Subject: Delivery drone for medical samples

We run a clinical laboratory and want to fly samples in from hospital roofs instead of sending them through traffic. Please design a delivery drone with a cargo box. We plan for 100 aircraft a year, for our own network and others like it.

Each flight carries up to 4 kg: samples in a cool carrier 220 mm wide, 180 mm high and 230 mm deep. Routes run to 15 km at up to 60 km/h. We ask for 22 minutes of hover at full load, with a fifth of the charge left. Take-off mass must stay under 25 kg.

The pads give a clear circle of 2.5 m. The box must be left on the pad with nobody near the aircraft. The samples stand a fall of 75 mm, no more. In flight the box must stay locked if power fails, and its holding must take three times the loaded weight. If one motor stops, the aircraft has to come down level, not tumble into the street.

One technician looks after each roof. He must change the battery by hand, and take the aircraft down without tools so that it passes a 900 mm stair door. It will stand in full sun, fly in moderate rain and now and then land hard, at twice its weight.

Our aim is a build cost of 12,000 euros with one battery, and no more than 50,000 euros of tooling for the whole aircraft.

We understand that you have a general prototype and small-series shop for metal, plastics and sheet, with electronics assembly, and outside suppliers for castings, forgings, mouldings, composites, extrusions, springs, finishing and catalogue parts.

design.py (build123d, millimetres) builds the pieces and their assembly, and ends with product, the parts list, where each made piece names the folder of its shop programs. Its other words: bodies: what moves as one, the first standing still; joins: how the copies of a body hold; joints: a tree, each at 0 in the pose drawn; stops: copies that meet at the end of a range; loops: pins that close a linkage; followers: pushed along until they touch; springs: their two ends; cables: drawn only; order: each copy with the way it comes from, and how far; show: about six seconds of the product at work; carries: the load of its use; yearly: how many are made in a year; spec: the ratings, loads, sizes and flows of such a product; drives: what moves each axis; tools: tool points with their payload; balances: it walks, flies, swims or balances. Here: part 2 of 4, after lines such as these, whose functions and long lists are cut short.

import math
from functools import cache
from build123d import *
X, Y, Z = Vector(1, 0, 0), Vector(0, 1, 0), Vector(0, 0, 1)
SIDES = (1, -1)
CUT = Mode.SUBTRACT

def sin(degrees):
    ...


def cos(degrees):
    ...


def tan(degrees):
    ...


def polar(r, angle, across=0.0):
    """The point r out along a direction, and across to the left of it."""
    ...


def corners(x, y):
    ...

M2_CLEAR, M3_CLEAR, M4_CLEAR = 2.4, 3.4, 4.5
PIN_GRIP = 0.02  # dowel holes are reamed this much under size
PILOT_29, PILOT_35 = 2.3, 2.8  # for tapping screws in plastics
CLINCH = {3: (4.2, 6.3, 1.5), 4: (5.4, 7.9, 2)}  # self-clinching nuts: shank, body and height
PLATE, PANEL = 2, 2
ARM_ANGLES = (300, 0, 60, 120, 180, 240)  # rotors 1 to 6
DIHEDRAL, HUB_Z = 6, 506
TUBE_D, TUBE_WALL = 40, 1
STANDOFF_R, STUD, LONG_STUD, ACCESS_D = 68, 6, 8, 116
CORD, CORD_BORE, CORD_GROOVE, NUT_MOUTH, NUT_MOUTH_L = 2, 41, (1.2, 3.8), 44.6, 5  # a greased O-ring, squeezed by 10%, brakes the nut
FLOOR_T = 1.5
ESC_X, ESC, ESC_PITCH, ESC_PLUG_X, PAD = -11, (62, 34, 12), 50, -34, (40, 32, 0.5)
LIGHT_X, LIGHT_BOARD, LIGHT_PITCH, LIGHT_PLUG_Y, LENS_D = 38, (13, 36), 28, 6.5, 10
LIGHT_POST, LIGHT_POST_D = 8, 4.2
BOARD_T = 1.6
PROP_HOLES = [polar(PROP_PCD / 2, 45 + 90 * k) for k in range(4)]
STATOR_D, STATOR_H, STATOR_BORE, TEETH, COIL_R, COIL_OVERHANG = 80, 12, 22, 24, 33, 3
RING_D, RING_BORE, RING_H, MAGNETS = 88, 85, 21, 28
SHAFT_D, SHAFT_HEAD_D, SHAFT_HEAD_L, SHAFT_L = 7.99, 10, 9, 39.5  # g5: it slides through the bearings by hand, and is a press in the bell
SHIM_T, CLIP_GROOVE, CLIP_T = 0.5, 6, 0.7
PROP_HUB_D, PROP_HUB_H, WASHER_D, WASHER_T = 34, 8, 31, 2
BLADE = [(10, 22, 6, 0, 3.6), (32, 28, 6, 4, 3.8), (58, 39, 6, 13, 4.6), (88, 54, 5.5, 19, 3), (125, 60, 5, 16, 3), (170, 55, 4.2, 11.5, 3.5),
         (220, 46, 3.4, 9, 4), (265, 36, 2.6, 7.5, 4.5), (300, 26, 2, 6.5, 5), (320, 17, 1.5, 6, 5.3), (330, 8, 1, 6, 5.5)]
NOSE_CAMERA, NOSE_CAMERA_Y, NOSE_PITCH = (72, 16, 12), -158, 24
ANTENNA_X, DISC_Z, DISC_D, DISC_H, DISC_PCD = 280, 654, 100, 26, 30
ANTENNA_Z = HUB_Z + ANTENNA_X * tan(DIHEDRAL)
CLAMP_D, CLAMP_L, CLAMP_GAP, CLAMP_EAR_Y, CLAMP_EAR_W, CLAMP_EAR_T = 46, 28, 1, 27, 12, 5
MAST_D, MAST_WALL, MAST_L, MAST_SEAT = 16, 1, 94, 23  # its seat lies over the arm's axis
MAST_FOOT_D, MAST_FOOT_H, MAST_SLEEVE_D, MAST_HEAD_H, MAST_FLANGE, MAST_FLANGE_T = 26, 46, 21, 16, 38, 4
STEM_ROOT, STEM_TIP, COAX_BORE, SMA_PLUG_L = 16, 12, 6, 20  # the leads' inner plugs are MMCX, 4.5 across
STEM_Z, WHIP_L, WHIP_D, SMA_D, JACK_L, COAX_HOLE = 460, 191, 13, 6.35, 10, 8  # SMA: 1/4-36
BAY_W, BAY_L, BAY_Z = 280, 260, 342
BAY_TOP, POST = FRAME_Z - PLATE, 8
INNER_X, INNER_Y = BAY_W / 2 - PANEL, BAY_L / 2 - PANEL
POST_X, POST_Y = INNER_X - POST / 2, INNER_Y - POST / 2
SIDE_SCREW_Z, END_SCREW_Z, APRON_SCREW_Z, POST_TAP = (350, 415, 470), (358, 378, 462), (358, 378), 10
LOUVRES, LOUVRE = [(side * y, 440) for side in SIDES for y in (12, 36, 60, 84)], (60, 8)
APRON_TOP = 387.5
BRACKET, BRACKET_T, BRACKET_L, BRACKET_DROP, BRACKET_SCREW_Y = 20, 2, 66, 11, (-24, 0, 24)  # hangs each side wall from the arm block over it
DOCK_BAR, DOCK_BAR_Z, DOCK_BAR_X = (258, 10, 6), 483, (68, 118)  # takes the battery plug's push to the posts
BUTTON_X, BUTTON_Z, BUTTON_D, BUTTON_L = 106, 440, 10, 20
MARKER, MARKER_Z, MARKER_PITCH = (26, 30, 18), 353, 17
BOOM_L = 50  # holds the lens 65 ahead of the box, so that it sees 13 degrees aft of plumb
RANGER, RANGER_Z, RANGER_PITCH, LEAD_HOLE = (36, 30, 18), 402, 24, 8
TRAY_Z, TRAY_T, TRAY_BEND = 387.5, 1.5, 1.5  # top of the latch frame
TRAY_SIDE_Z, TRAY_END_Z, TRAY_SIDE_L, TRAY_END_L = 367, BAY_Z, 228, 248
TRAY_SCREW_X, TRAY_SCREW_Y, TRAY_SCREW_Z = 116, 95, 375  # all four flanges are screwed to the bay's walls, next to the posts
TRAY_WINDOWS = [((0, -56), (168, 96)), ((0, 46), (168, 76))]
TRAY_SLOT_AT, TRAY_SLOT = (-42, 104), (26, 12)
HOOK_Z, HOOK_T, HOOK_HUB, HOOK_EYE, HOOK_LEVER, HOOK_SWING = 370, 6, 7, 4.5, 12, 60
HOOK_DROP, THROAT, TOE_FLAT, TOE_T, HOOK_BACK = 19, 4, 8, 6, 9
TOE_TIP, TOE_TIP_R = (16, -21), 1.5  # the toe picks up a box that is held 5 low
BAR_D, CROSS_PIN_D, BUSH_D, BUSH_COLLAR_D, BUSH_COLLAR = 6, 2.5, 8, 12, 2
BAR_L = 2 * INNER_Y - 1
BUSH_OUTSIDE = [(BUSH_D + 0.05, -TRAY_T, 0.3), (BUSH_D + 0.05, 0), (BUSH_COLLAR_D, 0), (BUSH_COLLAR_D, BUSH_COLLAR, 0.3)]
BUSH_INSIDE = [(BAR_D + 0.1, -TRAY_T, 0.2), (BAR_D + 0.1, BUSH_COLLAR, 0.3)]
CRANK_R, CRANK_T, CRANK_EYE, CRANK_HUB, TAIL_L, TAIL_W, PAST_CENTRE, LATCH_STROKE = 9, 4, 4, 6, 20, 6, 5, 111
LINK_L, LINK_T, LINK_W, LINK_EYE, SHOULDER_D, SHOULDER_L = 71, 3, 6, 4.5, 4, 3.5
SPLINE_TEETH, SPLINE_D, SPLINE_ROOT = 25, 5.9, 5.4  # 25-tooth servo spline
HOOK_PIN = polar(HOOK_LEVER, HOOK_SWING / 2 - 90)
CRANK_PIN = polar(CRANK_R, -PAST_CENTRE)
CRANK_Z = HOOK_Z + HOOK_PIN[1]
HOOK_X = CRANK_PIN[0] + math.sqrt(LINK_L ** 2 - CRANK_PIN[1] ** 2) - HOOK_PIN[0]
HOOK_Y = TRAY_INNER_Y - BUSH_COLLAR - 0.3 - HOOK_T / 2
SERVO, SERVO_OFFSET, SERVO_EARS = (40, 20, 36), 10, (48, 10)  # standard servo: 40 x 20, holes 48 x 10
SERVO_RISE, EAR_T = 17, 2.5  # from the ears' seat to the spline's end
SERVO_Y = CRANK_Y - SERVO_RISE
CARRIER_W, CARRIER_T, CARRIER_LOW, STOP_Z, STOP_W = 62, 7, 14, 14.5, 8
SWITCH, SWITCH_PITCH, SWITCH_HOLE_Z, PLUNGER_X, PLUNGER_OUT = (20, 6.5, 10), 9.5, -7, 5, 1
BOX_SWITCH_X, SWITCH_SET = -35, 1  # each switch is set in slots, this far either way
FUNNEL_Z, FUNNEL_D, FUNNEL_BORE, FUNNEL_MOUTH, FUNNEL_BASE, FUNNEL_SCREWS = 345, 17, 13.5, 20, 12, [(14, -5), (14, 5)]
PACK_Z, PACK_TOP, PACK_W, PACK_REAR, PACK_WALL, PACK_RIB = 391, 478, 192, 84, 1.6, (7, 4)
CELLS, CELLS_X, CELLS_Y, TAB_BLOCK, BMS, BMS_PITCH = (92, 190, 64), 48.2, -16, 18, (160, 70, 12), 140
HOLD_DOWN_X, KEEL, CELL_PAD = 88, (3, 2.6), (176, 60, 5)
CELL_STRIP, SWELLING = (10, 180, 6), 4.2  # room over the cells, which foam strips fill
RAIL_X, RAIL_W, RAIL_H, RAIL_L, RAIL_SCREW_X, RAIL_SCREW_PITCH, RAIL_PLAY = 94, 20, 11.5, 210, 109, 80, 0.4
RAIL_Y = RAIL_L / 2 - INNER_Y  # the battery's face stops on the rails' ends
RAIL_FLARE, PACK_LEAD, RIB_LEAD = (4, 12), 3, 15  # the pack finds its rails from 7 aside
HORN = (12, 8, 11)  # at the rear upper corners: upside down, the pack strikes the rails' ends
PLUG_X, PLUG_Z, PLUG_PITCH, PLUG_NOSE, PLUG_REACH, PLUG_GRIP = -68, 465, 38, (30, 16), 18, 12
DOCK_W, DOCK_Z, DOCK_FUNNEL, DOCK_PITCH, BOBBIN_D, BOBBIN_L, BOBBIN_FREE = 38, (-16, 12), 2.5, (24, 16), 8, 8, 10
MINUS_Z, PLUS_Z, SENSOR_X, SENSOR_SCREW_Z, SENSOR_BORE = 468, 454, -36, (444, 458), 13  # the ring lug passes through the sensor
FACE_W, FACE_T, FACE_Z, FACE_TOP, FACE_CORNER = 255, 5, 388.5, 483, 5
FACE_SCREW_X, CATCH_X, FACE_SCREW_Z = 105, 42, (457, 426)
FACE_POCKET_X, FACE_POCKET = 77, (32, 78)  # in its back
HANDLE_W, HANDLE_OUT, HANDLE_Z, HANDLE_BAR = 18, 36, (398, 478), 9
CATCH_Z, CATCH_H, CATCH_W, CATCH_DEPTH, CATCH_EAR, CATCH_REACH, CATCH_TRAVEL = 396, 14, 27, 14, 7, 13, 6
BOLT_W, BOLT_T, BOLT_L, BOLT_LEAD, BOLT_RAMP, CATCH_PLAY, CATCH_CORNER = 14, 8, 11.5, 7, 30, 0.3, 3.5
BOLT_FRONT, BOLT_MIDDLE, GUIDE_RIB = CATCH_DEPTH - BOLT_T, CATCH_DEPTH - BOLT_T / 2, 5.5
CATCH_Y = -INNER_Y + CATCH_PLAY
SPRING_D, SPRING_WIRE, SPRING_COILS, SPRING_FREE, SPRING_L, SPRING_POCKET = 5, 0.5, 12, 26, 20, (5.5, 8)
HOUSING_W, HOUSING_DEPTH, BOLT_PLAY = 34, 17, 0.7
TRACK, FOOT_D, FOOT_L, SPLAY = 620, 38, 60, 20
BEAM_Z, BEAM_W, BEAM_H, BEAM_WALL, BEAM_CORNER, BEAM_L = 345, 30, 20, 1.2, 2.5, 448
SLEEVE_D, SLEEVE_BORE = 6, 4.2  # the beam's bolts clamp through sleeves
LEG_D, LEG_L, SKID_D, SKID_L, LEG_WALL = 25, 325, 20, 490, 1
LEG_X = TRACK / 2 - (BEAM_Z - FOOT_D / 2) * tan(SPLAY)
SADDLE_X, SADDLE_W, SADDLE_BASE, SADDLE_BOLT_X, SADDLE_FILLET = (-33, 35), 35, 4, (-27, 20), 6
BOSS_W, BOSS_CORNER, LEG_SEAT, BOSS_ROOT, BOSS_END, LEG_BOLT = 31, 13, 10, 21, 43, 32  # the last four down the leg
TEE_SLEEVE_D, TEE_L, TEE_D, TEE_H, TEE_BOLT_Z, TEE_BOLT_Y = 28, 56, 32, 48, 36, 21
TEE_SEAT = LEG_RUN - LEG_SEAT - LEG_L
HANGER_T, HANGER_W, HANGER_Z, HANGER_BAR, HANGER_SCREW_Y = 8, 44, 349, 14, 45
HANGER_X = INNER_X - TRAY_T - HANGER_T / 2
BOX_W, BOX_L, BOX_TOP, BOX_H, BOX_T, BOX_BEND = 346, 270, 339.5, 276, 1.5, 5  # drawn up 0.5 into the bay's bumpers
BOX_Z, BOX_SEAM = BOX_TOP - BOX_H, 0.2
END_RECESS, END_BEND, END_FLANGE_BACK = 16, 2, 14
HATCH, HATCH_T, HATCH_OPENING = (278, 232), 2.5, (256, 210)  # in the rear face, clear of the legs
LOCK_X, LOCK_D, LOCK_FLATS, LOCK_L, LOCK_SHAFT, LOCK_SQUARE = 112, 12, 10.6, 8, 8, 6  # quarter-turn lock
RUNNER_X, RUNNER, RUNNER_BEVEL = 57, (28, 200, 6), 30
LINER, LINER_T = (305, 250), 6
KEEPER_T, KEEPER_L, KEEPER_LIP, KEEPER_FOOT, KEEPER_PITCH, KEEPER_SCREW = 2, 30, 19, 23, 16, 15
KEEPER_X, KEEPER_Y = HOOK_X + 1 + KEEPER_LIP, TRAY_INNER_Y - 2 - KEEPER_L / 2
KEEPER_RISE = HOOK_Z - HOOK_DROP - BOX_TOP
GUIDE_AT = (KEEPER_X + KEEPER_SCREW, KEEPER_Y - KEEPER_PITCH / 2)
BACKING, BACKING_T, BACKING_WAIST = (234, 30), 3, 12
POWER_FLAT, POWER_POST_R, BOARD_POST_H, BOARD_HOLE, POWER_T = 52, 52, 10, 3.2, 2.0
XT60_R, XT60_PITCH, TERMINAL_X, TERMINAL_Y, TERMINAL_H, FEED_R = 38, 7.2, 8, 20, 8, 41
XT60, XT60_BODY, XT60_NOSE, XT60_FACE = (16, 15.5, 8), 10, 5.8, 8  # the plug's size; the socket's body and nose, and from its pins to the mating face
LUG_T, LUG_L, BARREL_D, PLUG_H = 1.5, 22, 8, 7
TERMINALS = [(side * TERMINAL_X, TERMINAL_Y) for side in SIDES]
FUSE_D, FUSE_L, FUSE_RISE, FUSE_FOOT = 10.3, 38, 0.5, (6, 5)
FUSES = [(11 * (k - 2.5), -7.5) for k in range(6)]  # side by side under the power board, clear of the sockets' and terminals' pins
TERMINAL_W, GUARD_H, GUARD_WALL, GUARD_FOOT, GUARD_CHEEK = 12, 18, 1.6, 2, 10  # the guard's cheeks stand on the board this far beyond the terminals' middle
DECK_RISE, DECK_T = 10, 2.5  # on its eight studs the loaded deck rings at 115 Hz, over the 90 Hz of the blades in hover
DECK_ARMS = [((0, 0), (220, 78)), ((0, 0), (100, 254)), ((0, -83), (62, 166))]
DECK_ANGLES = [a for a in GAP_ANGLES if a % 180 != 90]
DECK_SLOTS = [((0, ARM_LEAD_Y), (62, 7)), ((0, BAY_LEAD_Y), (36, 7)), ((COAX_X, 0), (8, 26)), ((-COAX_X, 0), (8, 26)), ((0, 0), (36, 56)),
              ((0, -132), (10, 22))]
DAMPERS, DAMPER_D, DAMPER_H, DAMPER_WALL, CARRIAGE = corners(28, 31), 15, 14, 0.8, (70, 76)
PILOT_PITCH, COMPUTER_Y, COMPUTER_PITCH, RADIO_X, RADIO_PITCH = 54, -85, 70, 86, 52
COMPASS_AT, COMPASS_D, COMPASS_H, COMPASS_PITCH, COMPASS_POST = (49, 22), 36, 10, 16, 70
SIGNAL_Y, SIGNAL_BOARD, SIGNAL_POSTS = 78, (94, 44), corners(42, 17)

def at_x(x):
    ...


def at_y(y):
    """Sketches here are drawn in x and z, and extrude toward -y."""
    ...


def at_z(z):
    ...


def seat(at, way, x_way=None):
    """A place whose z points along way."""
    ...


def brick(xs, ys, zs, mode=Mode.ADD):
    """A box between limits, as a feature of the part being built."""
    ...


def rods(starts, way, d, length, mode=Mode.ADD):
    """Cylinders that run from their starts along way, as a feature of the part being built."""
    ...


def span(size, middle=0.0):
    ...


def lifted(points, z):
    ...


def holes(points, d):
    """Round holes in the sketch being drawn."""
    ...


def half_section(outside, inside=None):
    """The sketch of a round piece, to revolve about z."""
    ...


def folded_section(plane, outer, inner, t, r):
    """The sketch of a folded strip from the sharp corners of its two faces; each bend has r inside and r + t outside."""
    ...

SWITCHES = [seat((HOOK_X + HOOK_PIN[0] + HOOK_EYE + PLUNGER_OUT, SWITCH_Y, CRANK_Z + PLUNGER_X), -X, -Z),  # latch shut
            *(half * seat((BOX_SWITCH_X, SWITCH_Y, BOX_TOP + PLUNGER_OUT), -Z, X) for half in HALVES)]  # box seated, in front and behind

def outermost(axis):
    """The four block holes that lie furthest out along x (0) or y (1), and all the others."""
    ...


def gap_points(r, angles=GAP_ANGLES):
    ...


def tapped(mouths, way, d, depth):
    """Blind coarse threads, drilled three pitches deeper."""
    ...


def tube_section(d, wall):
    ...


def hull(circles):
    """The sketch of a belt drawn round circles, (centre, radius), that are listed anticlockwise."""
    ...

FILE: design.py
# ---------------------------------------------------------------- Antenna carriers
def clamp_half(side):
    """Half of the collar round a side arm, which rises toward +x."""
    with BuildPart() as part:
        rods([(-CLAMP_L / 2, 0, 0)], X, CLAMP_D, CLAMP_L)
        with BuildSketch():
            SlotCenterToCenter(2 * CLAMP_EAR_Y, CLAMP_EAR_W, rotation=90)
            holes([(0, CLAMP_EAR_Y), (0, -CLAMP_EAR_Y)], M3_CLEAR)
        extrude(amount=side * (CLAMP_GAP / 2 + CLAMP_EAR_T))
        brick(span(2 * CLAMP_L), span(2 * CLAMP_D), (side * CLAMP_GAP / 2, -side * CLAMP_D), CUT)
    return part.part.rotate(Axis.Y, -DIHEDRAL)


def clamp_seat(side):
    """Bores a half collar for the arm, and adds the spigot that lines the arm's coax hole and holds the antenna upright."""
    way, out = Vector(cos(DIHEDRAL), 0, sin(DIHEDRAL)), Vector(-sin(DIHEDRAL), 0, cos(DIHEDRAL)) * side
    start = Z * (side * TUBE_D / 2 / cos(DIHEDRAL)) - out * 2 * TUBE_WALL
    rods([way * -CLAMP_L], way, TUBE_D, 2 * CLAMP_L, CUT)
    rods([start], out, COAX_HOLE - 0.2, 3 * TUBE_WALL)
    rods([start], out, COAX_BORE, 6 * TUBE_WALL, CUT)


def disc_holes():
    return [polar(DISC_PCD / 2, 120 * k) for k in range(3)]


@cache
def make_antenna_mast():
    """A metal tube, stiff enough to keep the disc's sway well over the rotors' speed."""
    with BuildPart() as part:
        extrude(tube_section(MAST_D, MAST_WALL), MAST_L)
    return part.part


@cache
def make_mast_foot():
    with BuildPart() as part:
        add(clamp_half(1))
        revolve(half_section([(MAST_FOOT_D, TUBE_D / 4), (MAST_FOOT_D, MAST_SEAT + 5), (MAST_SLEEVE_D, MAST_FOOT_H, 0.5)]), Axis.Z)
        with Locations((0, 0, MAST_FOOT_H)):
            CounterSinkHole(MAST_D / 2 + 0.1, MAST_D / 2 + 0.6, MAST_FOOT_H - MAST_SEAT, 90)
        clamp_seat(1)
    return part.part


@cache
def make_mast_head():
    """Its origin lies under the disc, whose socket and plug hang into the mast."""
    mast_end = MAST_SEAT + MAST_L - DISC_Z + ANTENNA_Z
    with BuildPart() as part:
        revolve(half_section([(MAST_SLEEVE_D, -MAST_HEAD_H, 0.5), (MAST_SLEEVE_D, -MAST_FLANGE_T), (MAST_FLANGE, -MAST_FLANGE_T, 0.5), (MAST_FLANGE, 0)],
                             [(MAST_D + 0.2, -MAST_HEAD_H, 0.5), (MAST_D + 0.2, mast_end), (MAST_D - 4, mast_end), (MAST_D - 4, 0)]), Axis.Z)
        rods(lifted(disc_holes(), 0), -Z, M3_CLEAR, MAST_FLANGE_T, CUT)
    return part.part


@cache
def make_antenna_stem():
    end = STEM_Z - ANTENNA_Z
    with BuildPart() as part:
        add(clamp_half(-1))
        revolve(half_section([(STEM_TIP, end, 0.5), (STEM_ROOT, 3 - TUBE_D / 2)]), Axis.Z)
        rods([(0, 0, end)], Z, COAX_BORE, -end - MAST_SEAT, CUT)
        clamp_seat(-1)
        rods([(0, 0, end)], Z, 8.2, JACK_L, CUT)
    return part.part


# ---------------------------------------------------------------- Avionics deck and boards
def pair(pitch, x=0.0, y=0.0, along="y"):
    return [(x + side * pitch / 2, y) if along == "x" else (x, y + side * pitch / 2) for side in SIDES]


def module_holes():
    return pair(COMPUTER_PITCH, y=COMPUTER_Y, along="x") + pair(RADIO_PITCH, RADIO_X) + pair(RADIO_PITCH, -RADIO_X)


def signal_posts():
    return [(x, y + SIGNAL_Y) for x, y in SIGNAL_POSTS]


def camera_holes():
    return pair(NOSE_PITCH, y=NOSE_CAMERA_Y, along="x")


def compass_posts():
    return pair(COMPASS_PITCH, *COMPASS_AT, along="x")


def deck_studs():
    """Four stand on the frame's standoffs, and four on the front and rear arm blocks."""
    return gap_points(STANDOFF_R, DECK_ANGLES) + outermost(1)[0]


def deck_holes():
    return deck_studs() + module_holes() + DAMPERS + signal_posts() + compass_posts() + camera_holes()


@cache
def make_avionics_deck():
    with BuildPart() as part:
        with BuildSketch() as plan:
            for at, size in DECK_ARMS:
                with Locations(at):
                    Rectangle(*size)
            fillet(plan.vertices(), 8)
            holes(deck_holes(), M3_CLEAR)
            for at, size in DECK_SLOTS:
                with Locations(at):
                    RectangleRounded(*size, 3, mode=CUT)
        extrude(amount=DECK_T)
    return part.part


@cache
def make_damped_tray():
    with BuildPart() as part:
        with BuildSketch():
            RectangleRounded(*CARRIAGE, 7)
            holes(DAMPERS + pair(PILOT_PITCH), M3_CLEAR)
            RectangleRounded(28, 36, 5, mode=CUT)
        extrude(amount=PANEL)
    return part.part


@cache
def make_power_board():
    with BuildPart() as part:
        with BuildSketch():
            RegularPolygon(POWER_FLAT, 6, major_radius=False, rotation=30)
            holes(gap_points(POWER_POST_R), BOARD_HOLE)
            holes(TERMINALS, 5.3)
            holes([(x + u * 4.435, y + v * 4.435) for x, y in TERMINALS for u in (-1, 0, 1) for v in (-1, 0, 1) if u or v], 1.85)  # the terminals' pins
            holes([polar(XT60_R, a, side * XT60_PITCH / 2) for a in ARM_ANGLES for side in SIDES], 2.7)
            holes([pin for point in FUSES for pin in pair(FUSE_L - FUSE_FOOT[1], *point)], 2.7)
        extrude(amount=POWER_T)
    return part.part


@cache
def make_terminal_guard():
    """A barrier between the two main lugs, and cheeks that keep them from turning. One of the board's screws holds it; its origin is the board's."""
    back, inner = TERMINAL_Y - TERMINAL_W / 2 - 0.3, TERMINAL_X + TERMINAL_W / 2 + 0.3
    width, end = 2 * (inner + GUARD_WALL), TERMINAL_Y + LUG_L
    with BuildPart() as part:
        brick(span(width), (back - GUARD_WALL, end), (0, GUARD_H))
        brick(span(width), (TERMINAL_Y + GUARD_CHEEK, end), (0, XT60[2] + 0.5), CUT)
        brick(span(2 * inner), (back, end), (0, GUARD_H), CUT)
        brick(span(2 * GUARD_WALL), (back, end + 4), (0, GUARD_H))
        with BuildSketch():
            SlotCenterPoint((0, POWER_POST_R - 3), (0, POWER_POST_R), 8)
            holes([(0, POWER_POST_R)], M3_CLEAR)
        extrude(amount=GUARD_FOOT)
    return part.part


@cache
def make_signal_board():
    with BuildPart() as part:
        with BuildSketch():
            RectangleRounded(*SIGNAL_BOARD, 3)
            holes(SIGNAL_POSTS, BOARD_HOLE)
        extrude(amount=BOARD_T)
    return part.part


# ---------------------------------------------------------------- Bay. The walls are drawn flat, with y measured up from the bay's lower edge.
def upright(points):
    return [(u, z - BAY_Z) for u, z in points]


def both(u, zs):
    return [(side * u, z) for side in SIDES for z in zs]


def bracket_screws():
    return [(y, BAY_TOP - BRACKET_DROP) for y in BRACKET_SCREW_Y]


def tray_end_screws():
    return both(TRAY_SCREW_X, [TRAY_SCREW_Z])


def side_wall_holes():
    return {M3_CLEAR: upright(both(POST_Y, SIDE_SCREW_Z) + both(TRAY_SCREW_Y, [TRAY_SCREW_Z]) + bracket_screws()),
            M4_CLEAR: upright(both(HANGER_SCREW_Y, [TRAY_SCREW_Z]))}


def dock_holes():
    """x and z from the plug's middle."""
    return [(x, z + sum(DOCK_Z) / 2) for x, z in corners(DOCK_PITCH[0] / 2, DOCK_PITCH[1] / 2)]


def rear_screws():
    """Of the dock's bobbins, the current sensor and the rangefinder."""
    return [(PLUG_X + x, PLUG_Z + z) for x, z in dock_holes()], [(SENSOR_X, z) for z in SENSOR_SCREW_Z], both(RANGER_PITCH / 2, [RANGER_Z])


def dock_bar_screws():
    return [point for x in DOCK_BAR_X for point in both(x, [DOCK_BAR_Z])]


def rear_wall_holes():
    return {M3_CLEAR: upright(both(POST_X, END_SCREW_Z) + tray_end_screws() + sum(rear_screws(), dock_bar_screws())), LEAD_HOLE: upright([(0, RANGER_Z)]),
            BUTTON_D + 0.3: upright([(BUTTON_X, BUTTON_Z)])}


def apron_holes():
    return {M3_CLEAR: upright(both(POST_X, APRON_SCREW_Z) + tray_end_screws() + both(MARKER_PITCH / 2, [MARKER_Z])), LEAD_HOLE: upright([(0, MARKER_Z)])}


def wall_blank(width, top, drilled):
    with Locations((0, (top - BAY_Z) / 2)):
        Rectangle(width, top - BAY_Z)
    for d, points in drilled.items():
        holes(points, d)


@cache
def make_side_wall():
    with BuildPart() as part:
        with BuildSketch():
            wall_blank(BAY_L, BAY_TOP, side_wall_holes())
            RectangleRounded(BEAM_W + 0.6, 2 * (BEAM_Z + BEAM_H + 0.3 - BAY_Z), BEAM_CORNER, mode=CUT)
            with Locations(*upright(LOUVRES)):
                SlotOverall(*LOUVRE, rotation=90, mode=CUT)
        extrude(amount=PANEL)
    return part.part


@cache
def make_rear_wall():
    with BuildPart() as part:
        with BuildSketch():
            wall_blank(2 * INNER_X - 0.2, BAY_TOP, rear_wall_holes())
            with Locations(*upright([(u, z) for u, z in LOUVRES if u > RANGER[0] / 2])):
                SlotOverall(*LOUVRE, rotation=90, mode=CUT)
            add(switch_slots(1, lambda z: z - BAY_Z), mode=CUT)
        extrude(amount=PANEL)
    return part.part


@cache
def make_apron():
    with BuildPart() as part:
        with BuildSketch():
            wall_blank(2 * INNER_X - 0.2, APRON_TOP, apron_holes())
            add(switch_slots(-1, lambda z: z - BAY_Z), mode=CUT)
        extrude(amount=PANEL)
    return part.part


@cache
def make_camera_boom():
    """A hollow spacer from the apron to the marker camera; its spigot bushes the lead's hole in apron and latch frame. Its origin lies on the apron."""
    with BuildPart() as part:
        with BuildSketch(at_y(0)):
            RectangleRounded(MARKER[0], MARKER[2], 3)
            holes(pair(MARKER_PITCH, along="x"), M3_CLEAR)
        extrude(amount=BOOM_L)
        with BuildSketch(at_y(-PANEL)):
            RectangleRounded(MARKER_PITCH - 7, MARKER[2] - 4, 2)
        extrude(amount=BOOM_L, mode=CUT)
        rods([(0, 0, 0)], Y, LEAD_HOLE - 0.3, PANEL + TRAY_T + 1)
        rods([(0, -PANEL, 0)], Y, LEAD_HOLE - 2.7, BOOM_L, CUT)
    return part.part


@cache
def make_corner_post():
    """Tapped through both ways, so that one post serves all four corners."""
    with BuildPart() as part:
        brick(span(POST), span(POST), (0, BAY_TOP - BAY_Z))
        rods([(-POST / 2, 0, z - BAY_Z) for z in SIDE_SCREW_Z], X, 3, POST, CUT)
        rods([(0, -POST / 2, z - BAY_Z) for z in END_SCREW_Z], Y, 3, POST, CUT)
        tapped([(0, 0, BAY_TOP - BAY_Z)], -Z, 4, POST_TAP)
    return part.part


@cache
def make_dock_bar():
    """Stiffens the rear wall over the battery's dock. Its origin lies on the wall."""
    length, depth, height = DOCK_BAR
    with BuildPart() as part:
        brick(span(length), (-depth, 0), span(height))
        rods([(x, 0, 0) for x, _ in dock_bar_screws()], -Y, 3, depth, CUT)
    return part.part


@cache
def make_battery_rail():
    """A guide profile, lying along y; x runs outward from its inner edge. Its lip is flared at both ends, so that it serves either side."""
    with BuildPart() as part:
        with BuildSketch(Plane.XZ):
            Polygon(*rail_outline(), align=None)
        extrude(amount=RAIL_L / 2, both=True)
        lip, roof = rail_outline()[4]
        with BuildSketch(at_z(roof)):
            for side in SIDES:
                Polygon(*[(lip, side * RAIL_L / 2), *rail_flare(side)][::-side], align=None)
        extrude(amount=RAIL_H, mode=CUT)
        rods([(RAIL_SCREW_X - RAIL_X, y, 0) for y in rail_holes()], Z, PILOT_29, RAIL_H, CUT)
    return part.part


def rail_outline():
    floor, lip = PACK_Z - TRAY_Z, PACK_W / 2 + RAIL_PLAY - RAIL_X
    back, roof = lip + PACK_RIB[0], floor + PACK_RIB[1] + RAIL_PLAY
    return [(0, 0), (RAIL_W, 0), (RAIL_W, RAIL_H), (lip, RAIL_H), (lip, roof), (back, roof), (back, floor), (0, floor)]


def rail_flare(side):
    """From the rail's end to the lip's edge."""
    lip = rail_outline()[4][0]
    return [(lip + RAIL_FLARE[0], side * RAIL_L / 2), (lip, side * (RAIL_L / 2 - RAIL_FLARE[1]))]


def rail_holes():
    return [-RAIL_SCREW_PITCH, 0, RAIL_SCREW_PITCH]


# ---------------------------------------------------------------- Cargo latch
def rail_screws():
    return [(side * RAIL_SCREW_X, RAIL_Y + y) for side in SIDES for y in rail_holes()]


def carrier_screws():
    return pair(SERVO_EARS[0], SERVO_OFFSET, SERVO_Y - CARRIER_T / 2, "x")


def funnel_screws():
    return [(side * (GUIDE_AT[0] + x), side * (GUIDE_AT[1] + y)) for side in SIDES for x, y in FUNNEL_SCREWS]


def switch_screws(y=0.0):
    """In a switch's own frame, whose y points out of the bay."""
    return [(side * SWITCH_PITCH / 2, y, SWITCH_HOLE_Z) for side in SIDES]


def switch_slots(end, height):
    """The sketch of the slots in which the switches are set along their plungers, in front (-1) or behind (1); height(z) gives its y."""
    with BuildSketch() as slots:
        for place, turn in zip(SWITCHES, (0, 90, 90)):
            if place.position.Y * end > 0:
                with Locations(*((p.X, height(p.Z)) for point in switch_screws() for p in [(place * Pos(point)).position])):
                    SlotCenterToCenter(2 * SWITCH_SET, M2_CLEAR, rotation=turn)
    return slots.sketch


@cache
def make_latch_frame():
    """A folded tray, open below: the battery rides on it and the hook bars turn in its end flanges. Its origin lies on top."""
    t = TRAY_T
    with BuildPart() as part:
        for plane, half, low, length in ((Plane.XZ, INNER_X, TRAY_SIDE_Z - TRAY_Z, TRAY_SIDE_L), (Plane.YZ, INNER_Y, TRAY_END_Z - TRAY_Z, TRAY_END_L)):
            outer, inner = ([(-w, low), (-w, z), (w, z), (w, low)] for w, z in ((half, 0), (half - t, -t)))
            extrude(folded_section(plane, outer, inner, t, TRAY_BEND), length / 2, both=True)
        with BuildSketch():
            for at, size in TRAY_WINDOWS:
                with Locations(at):
                    RectangleRounded(*size, 10)
            with Locations(TRAY_SLOT_AT):
                SlotOverall(*TRAY_SLOT)
            with Locations(*((side * CATCH_X, CATCH_Y + BOLT_MIDDLE) for side in SIDES)):
                Rectangle(BOLT_W + 2, BOLT_T + 2 * BOLT_PLAY)
            with Locations(*rail_screws(), *carrier_screws(), *funnel_screws()):
                Circle(M3_CLEAR / 2)
        extrude(amount=-t, mode=CUT)
        for y, d in ((TRAY_SCREW_Y, M3_CLEAR), (HANGER_SCREW_Y, M4_CLEAR)):
            rods([(-INNER_X, side * y, TRAY_SCREW_Z - TRAY_Z) for side in SIDES], X, d, 2 * INNER_X, CUT)
        rods([(x, -INNER_Y, z - TRAY_Z) for x, z in tray_end_screws()], Y, M3_CLEAR, 2 * INNER_Y, CUT)
        rods([(side * HOOK_X, -INNER_Y, HOOK_Z - TRAY_Z) for side in SIDES], Y, BUSH_D, 2 * INNER_Y, CUT)
        rods([(side * MARKER_PITCH / 2, -INNER_Y, MARKER_Z - TRAY_Z) for side in SIDES], Y, M3_CLEAR, t, CUT)
        rods([(0, -INNER_Y, MARKER_Z - TRAY_Z)], Y, LEAD_HOLE, t, CUT)
        for end in SIDES:
            extrude(at_y(end * INNER_Y) * switch_slots(end, lambda z: z - TRAY_Z), t, dir=Y * -end, mode=CUT)
    return part.part


@cache
def make_guide_funnel():
    """Takes one of the box's taper pins. Its origin lies under the latch frame, on the pin's axis."""
    mouth, rim = FUNNEL_Z - TRAY_Z + TRAY_T, FUNNEL_MOUTH + 2
    with BuildPart() as part:
        extrude(hull([((0, 0), FUNNEL_D / 2 + 0.5), *((point, 3.5) for point in FUNNEL_SCREWS)]), FUNNEL_BASE, dir=-Z)
        revolve(half_section([(rim, mouth), (rim, mouth + 1.5), (FUNNEL_D, mouth + 6), (FUNNEL_D, 0)]), Axis.Z)
        with Locations(seat((0, 0, mouth), -Z)):
            CounterSinkHole(FUNNEL_BORE / 2, FUNNEL_MOUTH / 2, -mouth, 90)
        rods(lifted(FUNNEL_SCREWS, 0), -Z, PILOT_29, FUNNEL_BASE, CUT)
    return part.part


@cache
def make_hook():
    """Drawn flat about its pivot, shut, with the toe toward +x."""
    r = TOE_T / 2
    heel, ball = (((x, -HOOK_DROP - r), r) for x in (r - HOOK_BACK, TOE_FLAT))
    with BuildPart() as part:
        with BuildSketch():
            add(hull([((0, 0), HOOK_HUB), heel, (HOOK_PIN, HOOK_EYE)]))
            add(hull([heel, ball, (TOE_TIP, TOE_TIP_R), ball]))
            with Locations((TOE_FLAT, THROAT / 2 - HOOK_DROP)):
                SlotCenterToCenter(2 * TOE_FLAT, THROAT, mode=CUT)
            holes([(0, 0)], BAR_D + 0.02)
            holes([HOOK_PIN], 3)
        extrude(amount=HOOK_T / 2, both=True)
        rods([(-2 * HOOK_HUB, 0, 0)], X, CROSS_PIN_D - PIN_GRIP, 4 * HOOK_HUB, CUT)
    return part.part


@cache
def make_hook_bar():
    with BuildPart() as part:
        revolve(half_section([(BAR_D, -BAR_L / 2, 0.5), (BAR_D, BAR_L / 2, 0.5)]), Axis.Z)
        rods([(-BAR_D, 0, side * HOOK_Y) for side in SIDES], X, CROSS_PIN_D, 2 * BAR_D, CUT)
    return part.part


@cache
def make_bush():
    with BuildPart() as part:
        revolve(half_section(BUSH_OUTSIDE, BUSH_INSIDE), Axis.Z)
    return part.part


def spline_outline():
    return [polar((SPLINE_ROOT if k % 2 else SPLINE_D) / 2, k * 180 / SPLINE_TEETH) for k in range(2 * SPLINE_TEETH)]


def crank_pins():
    return [(side * CRANK_PIN[0], side * CRANK_PIN[1]) for side in SIDES]


@cache
def make_crank():
    """Drawn flat and shut: the pins lie past centre and the tail stands on its stop."""
    with BuildPart() as part:
        with BuildSketch() as plan:
            right, left = crank_pins()
            add(hull([(right, CRANK_EYE), ((0, 0), CRANK_HUB)]))
            add(hull([(left, CRANK_EYE), ((0, 0), CRANK_HUB)]))
            SlotCenterPoint((0, (TAIL_L - TAIL_W / 2) / 2), (0, 0), TAIL_W)
            fillet([v for v in plan.vertices() if abs(abs(v.X) - TAIL_W / 2) < 0.01 and 0 < v.Y < CRANK_HUB], 3.5)
            Polygon(*spline_outline(), align=None, mode=CUT)
            holes(crank_pins(), 3)
        extrude(amount=CRANK_T)
    return part.part


@cache
def make_link():
    with BuildPart() as part:
        with BuildSketch():
            with Locations((LINK_L / 2, 0)):
                Rectangle(LINK_L, LINK_W)
            with Locations((0, 0), (LINK_L, 0)):
                Circle(LINK_EYE)
            holes([(0, 0), (LINK_L, 0)], SHOULDER_D + 0.05)
        extrude(amount=LINK_T / 2, both=True)
    return part.part


def servo_holes():
    return [(SERVO_OFFSET + x, z) for x, z in corners(SERVO_EARS[0] / 2, SERVO_EARS[1] / 2)]


@cache
def make_servo_carrier():
    """Hangs under the latch frame; its lug is the crank's stop. Its origin is on the servo's axis, at the ears' seat."""
    top = TRAY_Z - TRAY_T - CRANK_Z
    with BuildPart() as part:
        with BuildSketch(at_y(0)):
            with Locations((SERVO_OFFSET, (top - CARRIER_LOW) / 2)):
                Rectangle(CARRIER_W, top + CARRIER_LOW)
            with Locations((SERVO_OFFSET, 0)):
                Rectangle(SERVO[0] + 0.6, SERVO[1] + 0.6, mode=CUT)
            holes(servo_holes(), PILOT_29)
        extrude(amount=CARRIER_T)
        brick((TAIL_W / 2, TAIL_W / 2 + STOP_W), (0, SERVO_RISE - 0.5), (STOP_Z, top))
        rods([(x, y - SERVO_Y, top) for x, y in carrier_screws()], -Z, PILOT_29, 10, CUT)
    return part.part


# ---------------------------------------------------------------- Battery. Case and face have their origin at the bay's mouth, level with the rails.
def plug_screws():
    return pair(PLUG_PITCH, PLUG_X, PLUG_Z, "x")


def pack_plan(half, length, across, along):
    """A sketch from the bay's mouth rearward, with its rear corners cut off."""
    side = [(half, 0), (half, length - along), (half - across, length)]
    with BuildSketch() as plan:
        Polygon(*side, *((-x, y) for x, y in side[::-1]), align=None)
    return plan.sketch

@cache
def make_battery_case():
    length, height, w = PACK_REAR + INNER_Y, PACK_TOP - PACK_Z, PACK_WALL
    ledge = w + CELLS[2] + SWELLING
    lugs = [(x, 0, z - PACK_Z) for x, z in both(FACE_SCREW_X, FACE_SCREW_Z)]
    bosses = [(x, length, z - PACK_Z) for x, z in plug_screws()]
    with BuildPart() as part:
        extrude(pack_plan(PACK_W / 2 + PACK_RIB[0], length, PACK_RIB[0] + PACK_LEAD, RIB_LEAD), PACK_RIB[1], dir=Z)
        with BuildSketch(Plane.YZ):
            Polygon((length - RIB_LEAD, PACK_RIB[1]), (length, PACK_RIB[1] / 2), (length, PACK_RIB[1]), align=None)
        extrude(amount=PACK_W, both=True, mode=CUT)
        with BuildSketch(at_y(0)) as section:
            with Locations((0, height / 2)):
                Rectangle(PACK_W, height)
            fillet(section.vertices().group_by(Axis.Y)[-1], 4)
        extrude(amount=-length)
        extrude(pack_plan(PACK_W / 2 + 3 * PACK_LEAD, length, 4 * PACK_LEAD, 4 * PACK_LEAD), height, dir=Z, mode=Mode.INTERSECT)
        with BuildSketch(Plane.YZ):
            Polygon((length - w, 0), (length, 0), (length, w), align=None)
        extrude(amount=PACK_W, both=True, mode=CUT)
        for side in SIDES:
            brick(span(HORN[0], side * (PACK_W / 2 + 2)), (length - HORN[1], length), (height + 3 - HORN[2], height + 3))
        with BuildSketch(at_y(0)):
            with Locations(*((0, z - PACK_Z) for z in FACE_SCREW_Z)):
                SlotCenterToCenter(2 * FACE_SCREW_X, 9)
        extrude(amount=-14)
        extrude(at_z(w) * pack_plan(PACK_W / 2 - w, length - w, PACK_LEAD - 0.5, PACK_LEAD - 0.5), height - 2 * w, dir=Z, mode=CUT)
        for side in SIDES:
            brick(span(HOUSING_W + 1, side * CATCH_X), (0, HOUSING_DEPTH + 0.5), (0, w), CUT)
        for side in SIDES:
            brick(span(w, side * (HOLD_DOWN_X - 3)), (HOUSING_DEPTH, length - w), (ledge, height - w))
            brick(span(CELL_STRIP[0] + 3, side * HOLD_DOWN_X), (HOUSING_DEPTH, length - w), (ledge, ledge + w))
        brick(span(2 * CELLS_X - CELLS[0] - 0.4), (HOUSING_DEPTH, length - w - CELL_PAD[2] - 1), (w, w + 6))
        brick(span(KEEL[0]), (0, length), (-KEEL[1], 0))
        rods(lifted(pair(BMS_PITCH, y=CELLS_Y + INNER_Y, along="x"), height), -Z, M3_CLEAR, w, CUT)
        rods(bosses, -Y, 7, 9)
        rods(bosses, -Y, PILOT_29, 8, CUT)
        rods(lugs, Y, PILOT_35, 12, CUT)
        brick(span(24, PLUG_X), (length - w, length), span(10, PLUG_Z - PACK_Z), CUT)
    return part.part


@cache
def make_cell_pad():
    """Soft open-cell foam behind the cells, squeezed by a third."""
    with BuildPart() as part:
        with BuildSketch():
            RectangleRounded(*CELL_PAD[:2], 3)
        extrude(amount=CELL_PAD[2])
    return part.part


@cache
def make_cell_strip():
    """Firm foam that holds a cell stack down and lets it swell."""
    with BuildPart() as part:
        with BuildSketch():
            RectangleRounded(*CELL_STRIP[:2], 2)
        extrude(amount=CELL_STRIP[2])
    return part.part


@cache
def make_battery_face():
    """Closes the case, and carries the handle and both catches. A rib guides the front of each bolt, right down to the case's floor."""
    low, high = (z - PACK_Z for z in HANDLE_Z)
    with BuildPart() as part:
        with BuildSketch(at_y(0)):
            with Locations((0, (FACE_Z + FACE_TOP) / 2 - PACK_Z)):
                RectangleRounded(FACE_W, FACE_TOP - FACE_Z, FACE_CORNER)
        extrude(amount=FACE_T)
        chamfer(part.edges().group_by(Axis.Y)[0], 1)
        with BuildSketch(Plane.YZ):
            with Locations((0, (low + high) / 2)):
                RectangleRounded(2 * HANDLE_OUT, high - low, 14)
                RectangleRounded(2 * (HANDLE_OUT - HANDLE_BAR), high - low - 2 * HANDLE_BAR, 5, mode=CUT)
            split(bisect_by=Plane.YZ, keep=Keep.BOTTOM)
        extrude(amount=HANDLE_W / 2, both=True)
        with BuildSketch(at_y(0)):
            with Locations(*((x, z - PACK_Z) for u in (FACE_SCREW_X, CATCH_X) for x, z in both(u, FACE_SCREW_Z))):
                Circle(1.95)
            with Locations(*((side * CATCH_X + ear * (CATCH_W - CATCH_EAR) / 2, CATCH_Z - PACK_Z + (CATCH_H + CATCH_TRAVEL) / 2)
                             for side in SIDES for ear in SIDES)):
                Rectangle(CATCH_EAR + 1, CATCH_H + CATCH_TRAVEL + 1)
        extrude(amount=FACE_T, mode=CUT)
        with BuildSketch(at_y(0)):
            with Locations(*((side * FACE_POCKET_X, (low + high) / 2) for side in SIDES)):
                RectangleRounded(*FACE_POCKET, 4)
        extrude(amount=FACE_T - 2, mode=CUT)
        for side in SIDES:
            brick(span(GUIDE_RIB, side * CATCH_X), (0, BOLT_FRONT), (0, CATCH_Z - PACK_Z + CATCH_H + CATCH_TRAVEL - CATCH_PLAY))
    return part.part


@cache
def make_catch_housing():
    floor, play = CATCH_Z - PACK_Z, CATCH_PLAY
    roof, depth = floor + CATCH_H + CATCH_TRAVEL, CATCH_DEPTH + 2 * play
    spring_top = floor + CATCH_H - SPRING_POCKET[1] + SPRING_L
    with BuildPart() as part:
        brick(span(HOUSING_W), (0, HOUSING_DEPTH), (0, roof + 3))
        brick(span(11), (0, HOUSING_DEPTH), (roof, FACE_SCREW_Z[0] - PACK_Z + 5))
        brick(span(CATCH_W + 2 * play), (0, depth), (floor, roof), CUT)
        brick(span(BOLT_W + 4 * play), (0, depth), (0, floor), CUT)
        with BuildSketch(at_z(roof)):
            SlotCenterToCenter(2 * (play + BOLT_MIDDLE), SPRING_POCKET[0] + 0.3, rotation=90)
        extrude(amount=spring_top - roof, mode=CUT)
        rods([(0, 0, z - PACK_Z) for z in FACE_SCREW_Z], Y, PILOT_35, 12, CUT)
    return part.part


@cache
def make_catch():
    """A sprung bolt with two finger ears and one flat front to slide on. Its ramp rides up over the apron as the pack goes in."""
    with BuildPart() as part:
        with BuildSketch():
            with Locations((0, (CATCH_DEPTH - CATCH_REACH) / 2)):
                RectangleRounded(CATCH_W, CATCH_DEPTH + CATCH_REACH, 1)
            with Locations((0, BOLT_FRONT - CATCH_REACH)):
                RectangleRounded(CATCH_W - 2 * CATCH_EAR, 2 * CATCH_REACH, CATCH_CORNER, mode=CUT)
        extrude(amount=CATCH_H)
        with BuildSketch(Plane.YZ):
            Polygon((BOLT_FRONT, 0), (BOLT_FRONT, -BOLT_L), (CATCH_DEPTH - BOLT_LEAD, -BOLT_L), (CATCH_DEPTH, BOLT_LEAD * tan(BOLT_RAMP) - BOLT_L),
                    (CATCH_DEPTH, 0), align=None)
        extrude(amount=BOLT_W / 2, both=True)
        rods([(0, BOLT_MIDDLE, CATCH_H)], -Z, *SPRING_POCKET, CUT)
    return part.part


@cache
def make_catch_spring():
    with BuildPart() as part:
        extrude(tube_section(SPRING_D, SPRING_WIRE), SPRING_L)
    return part.part


# ---------------------------------------------------------------- Landing gear
def beam_holes():
    return [side * x for side in SIDES for x in (HANGER_X, *(LEG_X + x for x in SADDLE_BOLT_X))]


@cache
def make_leg_beam():
    with BuildPart() as part:
        with BuildSketch(Plane.YZ):
            RectangleRounded(BEAM_W, BEAM_H, BEAM_CORNER)
            RectangleRounded(BEAM_W - 2 * BEAM_WALL, BEAM_H - 2 * BEAM_WALL, BEAM_CORNER - BEAM_WALL, mode=CUT)
        extrude(amount=BEAM_L / 2, both=True)
        rods([(x, -BEAM_W, 0) for x in beam_holes()], Y, SLEEVE_D + 0.1, 2 * BEAM_W, CUT)
    return part.part


@cache
def make_beam_hanger():
    """Drawn flat about the beam's middle; it straddles the beam inside a side wall."""
    low, high = HANGER_Z - BEAM_Z - BEAM_H / 2, hanger_holes()[0][1]
    with BuildPart() as part:
        with BuildSketch() as plan:
            with Locations((0, (low + high) / 2)):
                RectangleRounded(HANGER_W, high - low, 3)
            with Locations((0, high)):
                SlotCenterToCenter(2 * HANGER_SCREW_Y, HANGER_BAR)
            fillet([v for v in plan.vertices() if abs(v.Y - high + HANGER_BAR / 2) < 0.01 and abs(v.X) < HANGER_SCREW_Y - 1], 5)
            RectangleRounded(BEAM_W + 0.1, BEAM_H, BEAM_CORNER, mode=CUT)
            holes(hanger_holes(), 4)
        extrude(amount=HANGER_T / 2, both=True)
        rods([(-HANGER_W, 0, 0)], X, 4.1, 2 * HANGER_W, CUT)
    return part.part


def hanger_holes():
    return pair(2 * HANGER_SCREW_Y, y=TRAY_SCREW_Z - BEAM_Z - BEAM_H / 2, along="x")


def down_leg(distance, out=0.0):
    """x and z of a point down the leg from the beam's underside, and outward from its axis."""
    return polar(distance, SPLAY - 90, out)


def saddle_outline(boss_end):
    """The sketch of the saddle from the front, with its boss as far as boss_end."""
    half = BOSS_W / 2
    with BuildSketch(Plane.XZ) as side:
        with Locations((sum(SADDLE_X) / 2, (BEAM_H - SADDLE_BASE) / 2)):
            RectangleRounded(SADDLE_X[1] - SADDLE_X[0], BEAM_H + SADDLE_BASE, 2)
        Polygon(down_leg(-half, -half), down_leg(boss_end, -half), down_leg(boss_end, half), down_leg(0, half), align=None)
        fillet([v for v in side.vertices() if abs(v.Y + SADDLE_BASE) < 0.01 and abs(v.X) < BOSS_W * 0.75], SADDLE_FILLET)
        holes([(x, BEAM_H / 2) for x in SADDLE_BOLT_X], 4.1)
    return side.sketch


@cache
def make_leg_socket():
    """A saddle under the beam with a splayed boss for the leg. Its origin is where the leg's axis meets the beam."""
    way = Vector(sin(SPLAY), 0, -cos(SPLAY))
    with BuildPart() as part:
        extrude(saddle_outline(BOSS_ROOT), SADDLE_W / 2, both=True)
        with BuildSketch(Plane(way * BOSS_ROOT, x_dir=Y, z_dir=way)):
            RectangleRounded(SADDLE_W, BOSS_W, BOSS_CORNER)
        extrude(amount=BOSS_END - BOSS_ROOT)
        brick(span(4 * BOSS_W), span(BEAM_W + 0.1), (0, BEAM_H), CUT)
        with Locations(seat(way * BOSS_END, way)):
            CounterSinkHole(LEG_D / 2 + 0.05, LEG_D / 2 + 0.55, BOSS_END - LEG_SEAT, 90)
        rods([way * LEG_BOLT - Y * SADDLE_W], Y, 3.1, 2 * SADDLE_W, CUT)
    return part.part


def leg_holes():
    """From the leg's lower end."""
    return (TEE_BOLT_Z - TEE_SEAT, LEG_L + LEG_SEAT - LEG_BOLT)


@cache
def make_leg():
    with BuildPart() as part:
        extrude(tube_section(LEG_D, LEG_WALL), LEG_L)
        rods([(0, -LEG_D, z) for z in leg_holes()], Y, 3.1, 2 * LEG_D, CUT)
    return part.part


@cache
def make_skid():
    with BuildPart() as part:
        extrude(tube_section(SKID_D, LEG_WALL), SKID_L / 2, both=True)
        rods([(-SKID_D, 0, TEE_BOLT_Y)], X, 3.1, 2 * SKID_D, CUT)
    return part.part


@cache
def make_skid_tee():
    """The leg comes down z and the skid runs along y."""
    with BuildPart() as part:
        rods([(0, -TEE_L / 2, 0)], Y, TEE_SLEEVE_D, TEE_L)
        revolve(half_section([(TEE_SLEEVE_D - 4, 0), (TEE_D, TEE_SEAT), (TEE_D, TEE_H, 1.5)]), Axis.Z)
        rods([(0, -TEE_L / 2, 0)], Y, SKID_D + 0.3, TEE_L, CUT)
        with Locations((0, 0, TEE_H)):
            CounterSinkHole(LEG_D / 2 + 0.15, LEG_D / 2 + 0.8, TEE_H - TEE_SEAT, 90)
        for centre, way, d in ((Vector(0, 0, TEE_BOLT_Z), Y, TEE_D), (Vector(0, TEE_BOLT_Y, 0), X, TEE_SLEEVE_D)):
            rods([centre - way * d], way, M3_CLEAR, 2 * d, CUT)
            for side in SIDES:
                rods([centre + way * side * (d / 2 - 1)], way * side, 8, 2, CUT)
    return part.part


# ---------------------------------------------------------------- Cargo box
def keeper_screws():
    return [(sx * (KEEPER_X + KEEPER_SCREW), sy * KEEPER_Y + side * KEEPER_PITCH / 2) for sx, sy in corners(1, 1) for side in SIDES]


def hatch_opening():
    with BuildSketch() as plan:
        RectangleRounded(*HATCH_OPENING, 15)
    return plan.sketch


@cache
def make_box_sleeve():
    """Front, top, back and bottom, hot-folded from one sheet and welded along the bottom. Its origin is the box's middle."""
    with BuildPart() as part:
        with BuildSketch(Plane.YZ):
            RectangleRounded(BOX_L, BOX_H, BOX_BEND + BOX_T)
            RectangleRounded(BOX_L - 2 * BOX_T, BOX_H - 2 * BOX_T, BOX_BEND, mode=CUT)
            with Locations((0, -BOX_H / 2)):
                Rectangle(BOX_SEAM, 4 * BOX_T, mode=CUT)
        extrude(amount=BOX_W / 2, both=True)
        rods(lifted(keeper_screws(), BOX_H / 2), -Z, M4_CLEAR, BOX_T, CUT)
        extrude(at_y(BOX_L / 2) * hatch_opening(), BOX_T, dir=-Y, mode=CUT)
    return part.part


def end_face():
    """The flat face of a box end: it fills the sleeve, and is slit beside each flange."""
    size = (BOX_L - 2 * BOX_T, BOX_H - 2 * BOX_T)
    back = END_BEND + BOX_T
    with BuildSketch() as plan:
        RectangleRounded(size[0] - 0.4, size[1] - 0.4, BOX_BEND)
        for side in SIDES:
            with Locations((side * size[0] / 2, 0)):
                Rectangle(2 * (back + 1), size[1] - 2 * END_FLANGE_BACK + 3, mode=CUT)
            with Locations((0, side * size[1] / 2)):
                Rectangle(size[0] - 2 * END_FLANGE_BACK + 3, 2 * (back + 1), mode=CUT)
    return plan.sketch


@cache
def make_box_end():
    """A shallow tray whose flanges point outward and are welded into the sleeve."""
    t = BOX_T
    with BuildPart() as part:
        extrude(end_face(), t)
        for plane, across, along in ((Plane.XZ, BOX_L, BOX_H), (Plane.YZ, BOX_H, BOX_L)):
            outer, inner = ([(-w, END_RECESS), (-w, z), (w, z), (w, END_RECESS)] for w, z in ((across / 2 - t, 0), (across / 2 - 2 * t, t)))
            extrude(folded_section(plane, outer, inner, t, END_BEND), along / 2 - t - END_FLANGE_BACK, both=True)
    return part.part


@cache
def make_hatch():
    """A door over the opening; the flats of its hole keep the lock from turning."""
    with BuildPart() as part:
        with BuildSketch():
            RectangleRounded(*HATCH, 20)
            with Locations((LOCK_X, 0)):
                add(lock_section(0.2), mode=CUT)
        extrude(amount=HATCH_T)
    return part.part


def lock_section(play=0.0):
    with BuildSketch() as section:
        Circle((LOCK_D + play) / 2)
        Rectangle(2 * LOCK_D, LOCK_FLATS + play, mode=Mode.INTERSECT)
    return section.sketch


@cache
def make_box_liner():
    with BuildPart() as part:
        with BuildSketch():
            RectangleRounded(*LINER, 8)
        extrude(amount=LINER_T)
    return part.part


@cache
def make_runner():
    width, length, height = RUNNER
    with BuildPart() as part:
        with BuildSketch(Plane.YZ):
            Trapezoid(length, height, 90 - RUNNER_BEVEL, rotation=180)
        extrude(amount=width / 2, both=True)
    return part.part


@cache
def make_keeper():
    """One of the box's four keepers: a foot on the box, and a lip that points inward over a hook's toe."""
    t, top = KEEPER_T, KEEPER_RISE
    with BuildPart() as part:
        outer = [(-KEEPER_LIP, top + t), (t, top + t), (t, t), (KEEPER_FOOT, t)]
        inner = [(-KEEPER_LIP, top), (0, top), (0, 0), (KEEPER_FOOT, 0)]
        extrude(folded_section(Plane.XZ, outer, inner, t, t), KEEPER_L / 2, both=True)
        rods(lifted(pair(KEEPER_PITCH, KEEPER_SCREW), 0), Z, M4_CLEAR, t, CUT)
    return part.part


def backing_holes():
    return corners(KEEPER_X + KEEPER_SCREW, KEEPER_PITCH / 2)


@cache
def make_backing_bar():
    """Lies inside the box's top, ties two keepers together and carries their nuts."""
    with BuildPart() as part:
        with BuildSketch():
            RectangleRounded(*BACKING, 4)
            SlotOverall(BACKING[0] - 50, BACKING[1] - BACKING_WAIST, mode=CUT)
            holes(backing_holes(), CLINCH[4][0])
        extrude(amount=BACKING_T)
    return part.part


# ---------------------------------------------------------------- Standard parts
HEADS = {("ISO4762", 2): (3.8, 2), ("ISO4762", 3): (5.5, 3), ("ISO4762", 4): (7, 4), ("ISO7380", 3): (5.7, 1.65), ("ISO7380", 4): (7.6, 2.2),
         ("ISO7380", 5): (9.5, 2.75), ("TAPPING", 2.9): (5.5, 2.4), ("TAPPING", 3.5): (6.6, 2.9)}
NUTS = {2: (4, 1.6, 1.6), 3: (5.5, 2.4, 4), 4: (7, 3.2, 5), 10: (16, 5, 5), 12: (18, 6, 6)}  # across flats, height of the hexagon, height in all


def hexagon(across, z=0.0):
    with BuildSketch(at_z(z)) as section:
        RegularPolygon(across / 2, 6, major_radius=False)
    return section.sketch


@cache
def make_screw(name):
    """From its standard's name, such as "ISO7380 M3x8"."""
    standard, size = name.split()
    d, length = map(float, size.lstrip("M").split("x"))
    head_d, head_h = HEADS[standard, d]
    crown = [(head_d, head_h, d / 12)] if standard == "ISO4762" else [(head_d, head_h / 4), (head_d * 0.85, head_h * 0.65), (d, head_h)]
    tip = [(0.6, -length), (d, 0.8 * d - length)] if standard == "TAPPING" else [(d, -length, d / 8)]
    with BuildPart() as part:
        revolve(half_section([*tip, (d, 0), (head_d, 0), *crown]), Axis.Z)
        extrude(hexagon(0.66 * d, head_h), head_h * 0.6, dir=-Z, mode=CUT)
    return part.part


@cache
def make_nut(d):
    across, flats, height = NUTS[d]
    with BuildPart() as part:
        extrude(hexagon(across), flats)
        rods([(0, 0, 0)], Z, across - 0.4, height)
        rods([(0, 0, 0)], Z, d, height, CUT)
    return part.part


@cache
def make_ring(bore, d, low, high):
    """Washers, shims, sleeves and bearing rings."""
    with BuildPart() as part:
        revolve(half_section([(d, low), (d, high)], [(bore, low), (bore, high)]), Axis.Z)
    return part.part


@cache
def make_nut_brake():
    with BuildPart() as part:
        Torus((CORD_BORE + CORD) / 2, CORD / 2)
    return part.part


@cache
def make_clinch_nut(d):
    shank, body, height = CLINCH[d]
    with BuildPart() as part:
        revolve(half_section([(shank, -0.9), (shank, 0), (body, 0), (body, height)], [(d, -0.9), (d, height)]), Axis.Z)
    return part.part


@cache
def make_light_post():
    """A self-clinching standoff; z = 0 is the sheet's outer face."""
    with BuildPart() as part:
        revolve(half_section([(LIGHT_POST_D, 0), (LIGHT_POST_D, LIGHT_POST)], [(3, 0), (3, LIGHT_POST)]), Axis.Z)
    return part.part


@cache
def make_dowel(d, length):
    with BuildPart() as part:
        revolve(half_section([(d, 0, min(d, length) / 10), (d, length, min(d, length) / 10)]), Axis.Z)
    return part.part


@cache
def make_shaft_clip():
    with BuildPart() as part:
        with BuildSketch():
            Circle(CLIP_GROOVE)
            Circle(CLIP_GROOVE / 2, mode=CUT)
            with Locations((CLIP_GROOVE, 0)):
                Rectangle(2 * CLIP_GROOVE, CLIP_GROOVE - 0.8, mode=CUT)
        extrude(amount=CLIP_T)
    return part.part


@cache
def make_standoff(length, stud=0):
    """Hexagon spacer, M3: tapped at both ends, or with a stud below."""
    depth = min(length, 9)
    with BuildPart() as part:
        extrude(hexagon(5.5), length)
        rods([(0, 0, length)], -Z, 3, depth - bool(stud), CUT)
        rods([(0, 0, 0)], -Z if stud else Z, 3, stud or depth, Mode.ADD if stud else CUT)
    return part.part


@cache
def make_shoulder_screw():
    with BuildPart() as part:
        revolve(half_section([(3, -CRANK_T, 0.3), (3, 0), (SHOULDER_D - 0.03, 0), (SHOULDER_D - 0.03, SHOULDER_L),
                              (7, SHOULDER_L), (7, SHOULDER_L + 3, 0.4)]), Axis.Z)
        extrude(hexagon(2, SHOULDER_L + 3), 2, dir=-Z, mode=CUT)
    return part.part


@cache
def make_bumper():
    with BuildPart() as part:
        revolve(half_section([(POST - 1.3, -3), (POST, 0)]), Axis.Z)
    return part.part


# ---------------------------------------------------------------- Bought drive parts
@cache
def make_stator():
    """Laminated and wound, on a spoked core."""
    with BuildPart() as part:
        with BuildSketch():
            Circle(STATOR_D / 2)
            Circle(STATOR_D / 2 - 1.2, mode=CUT)
            with PolarLocations(STATOR_D / 2, TEETH, 180 / TEETH):
                Rectangle(4, 2, mode=CUT)
            with PolarLocations(33, TEETH):
                Rectangle(13, 3.5)
            Circle(27)
            holes([(0, 0)], STATOR_BORE)
            holes([polar(19, 60 * k) for k in range(6)], 10)
        extrude(amount=STATOR_H)
        with BuildSketch(at_z(-COIL_OVERHANG)):
            with PolarLocations(COIL_R, TEETH):
                Rectangle(10, 6.8)
        extrude(amount=STATOR_H + 2 * COIL_OVERHANG)
    return part.part


@cache
def make_magnet_ring():
    """Steel flux ring with its magnets; z = 0 is the end that meets the bell."""
    with BuildPart() as part:
        extrude(tube_section(RING_D, (RING_D - RING_BORE) / 2), RING_H, dir=-Z)
        with BuildSketch(at_z(1.5 - RING_H)):
            with PolarLocations(STATOR_D / 2 + 1.8, MAGNETS):
                Rectangle(2.6, 7.5)
        extrude(amount=STATOR_H + 1)
    return part.part


def aerofoil(r, chord, thickness, angle, height):
    """A cambered section of a blade that lies along +x and leads with its +y edge."""
    stations = (1, 0.75, 0.5, 0.25, 0.08)
    camber = 0.035 * chord * min(angle / 6, 1)

    def point(u, side):
        half = thickness * (1.3 * math.sqrt(u) * (1 - u) + 0.05 * u)
        return Vector(chord * (0.45 - u), camber * (4 * u * (1 - u) - 0.6) + side * half).rotate(Axis.Z, angle) + Vector(0, height)

    with BuildSketch(at_x(r)) as section:
        with BuildLine():
            outline = [point(u, 1) for u in stations] + [point(0, 0)] + [point(u, -1) for u in stations[::-1]]
            add(Edge.make_spline(outline, parameters=list(range(len(outline)))))
            Line(outline[-1], outline[0])
        make_face()
    return section.sketch


@cache
def make_propeller_ccw():
    with BuildPart() as part:
        loft([aerofoil(*row) for row in BLADE])
        add(part.part.rotate(Axis.Z, 180))
        rods([(0, 0, 0)], Z, PROP_HUB_D, PROP_HUB_H)
        rods([(0, 0, 0)], Z, SHAFT_HEAD_D, PROP_HUB_H, CUT)
        rods(lifted(PROP_HOLES, 0), Z, 3.1, PROP_HUB_H, CUT)
    return part.part


@cache
def make_propeller_cw():
    with BuildPart() as part:
        add(mirror(make_propeller_ccw(), Plane.XZ, mode=Mode.PRIVATE))
    return part.part


@cache
def make_speed_controller():
    """Potted; it stands on two bosses, with the thermal pad between them."""
    with BuildPart() as part:
        with BuildSketch(at_z(PAD[2])):
            RectangleRounded(*ESC[:2], 3)
        extrude(amount=ESC[2])
        brick((ESC_PLUG_X - ESC_X, ESC_PLUG_X - ESC_X + 12), span(22), (ESC[2], 2 * ESC[2] + PAD[2]))
        rods([(side * 6 + 5, -ESC[1] / 2 + 4, ESC[2] + 4) for side in SIDES], Y, 10, ESC[1] - 8)
        rods(lifted(pair(ESC_PITCH, along="x"), 0), Z, 8, PAD[2])
        rods(lifted(pair(ESC_PITCH, along="x"), 0), Z, 3, 6, CUT)
    return part.part


@cache
def make_thermal_pad():
    with BuildPart() as part:
        brick(span(PAD[0]), span(PAD[1]), (0, PAD[2]))
    return part.part


@cache
def make_light_lens():
    with BuildPart() as part:
        revolve(half_section([(5, -3), (8.5, -1.8), (LENS_D, 0), (LENS_D, FLOOR_T), (LENS_D + 2.5, FLOOR_T), (LENS_D + 2.5, FLOOR_T + 1)]), Axis.Z)
    return part.part


@cache
def make_servo_case():
    """The output points along +y; the origin is on its axis, under the ears."""
    top = SERVO_RISE - CRANK_T - 0.5
    with BuildPart() as part:
        with BuildSketch(at_y(top - 3)):
            with Locations((SERVO_OFFSET, 0)):
                RectangleRounded(*SERVO[:2], 1.5)
        extrude(amount=SERVO[2])
        with BuildSketch(at_y(EAR_T)):
            with Locations((SERVO_OFFSET, 0)):
                RectangleRounded(SERVO_EARS[0] + 7, SERVO[1] - 2, 1.5)
            holes(servo_holes(), 3.2)
        extrude(amount=EAR_T)
        rods([(0, 0, 0)], Y, 13, top)
        rods([(0, top, 0)], -Y, SPLINE_D + 0.1, 8, CUT)
    return part.part
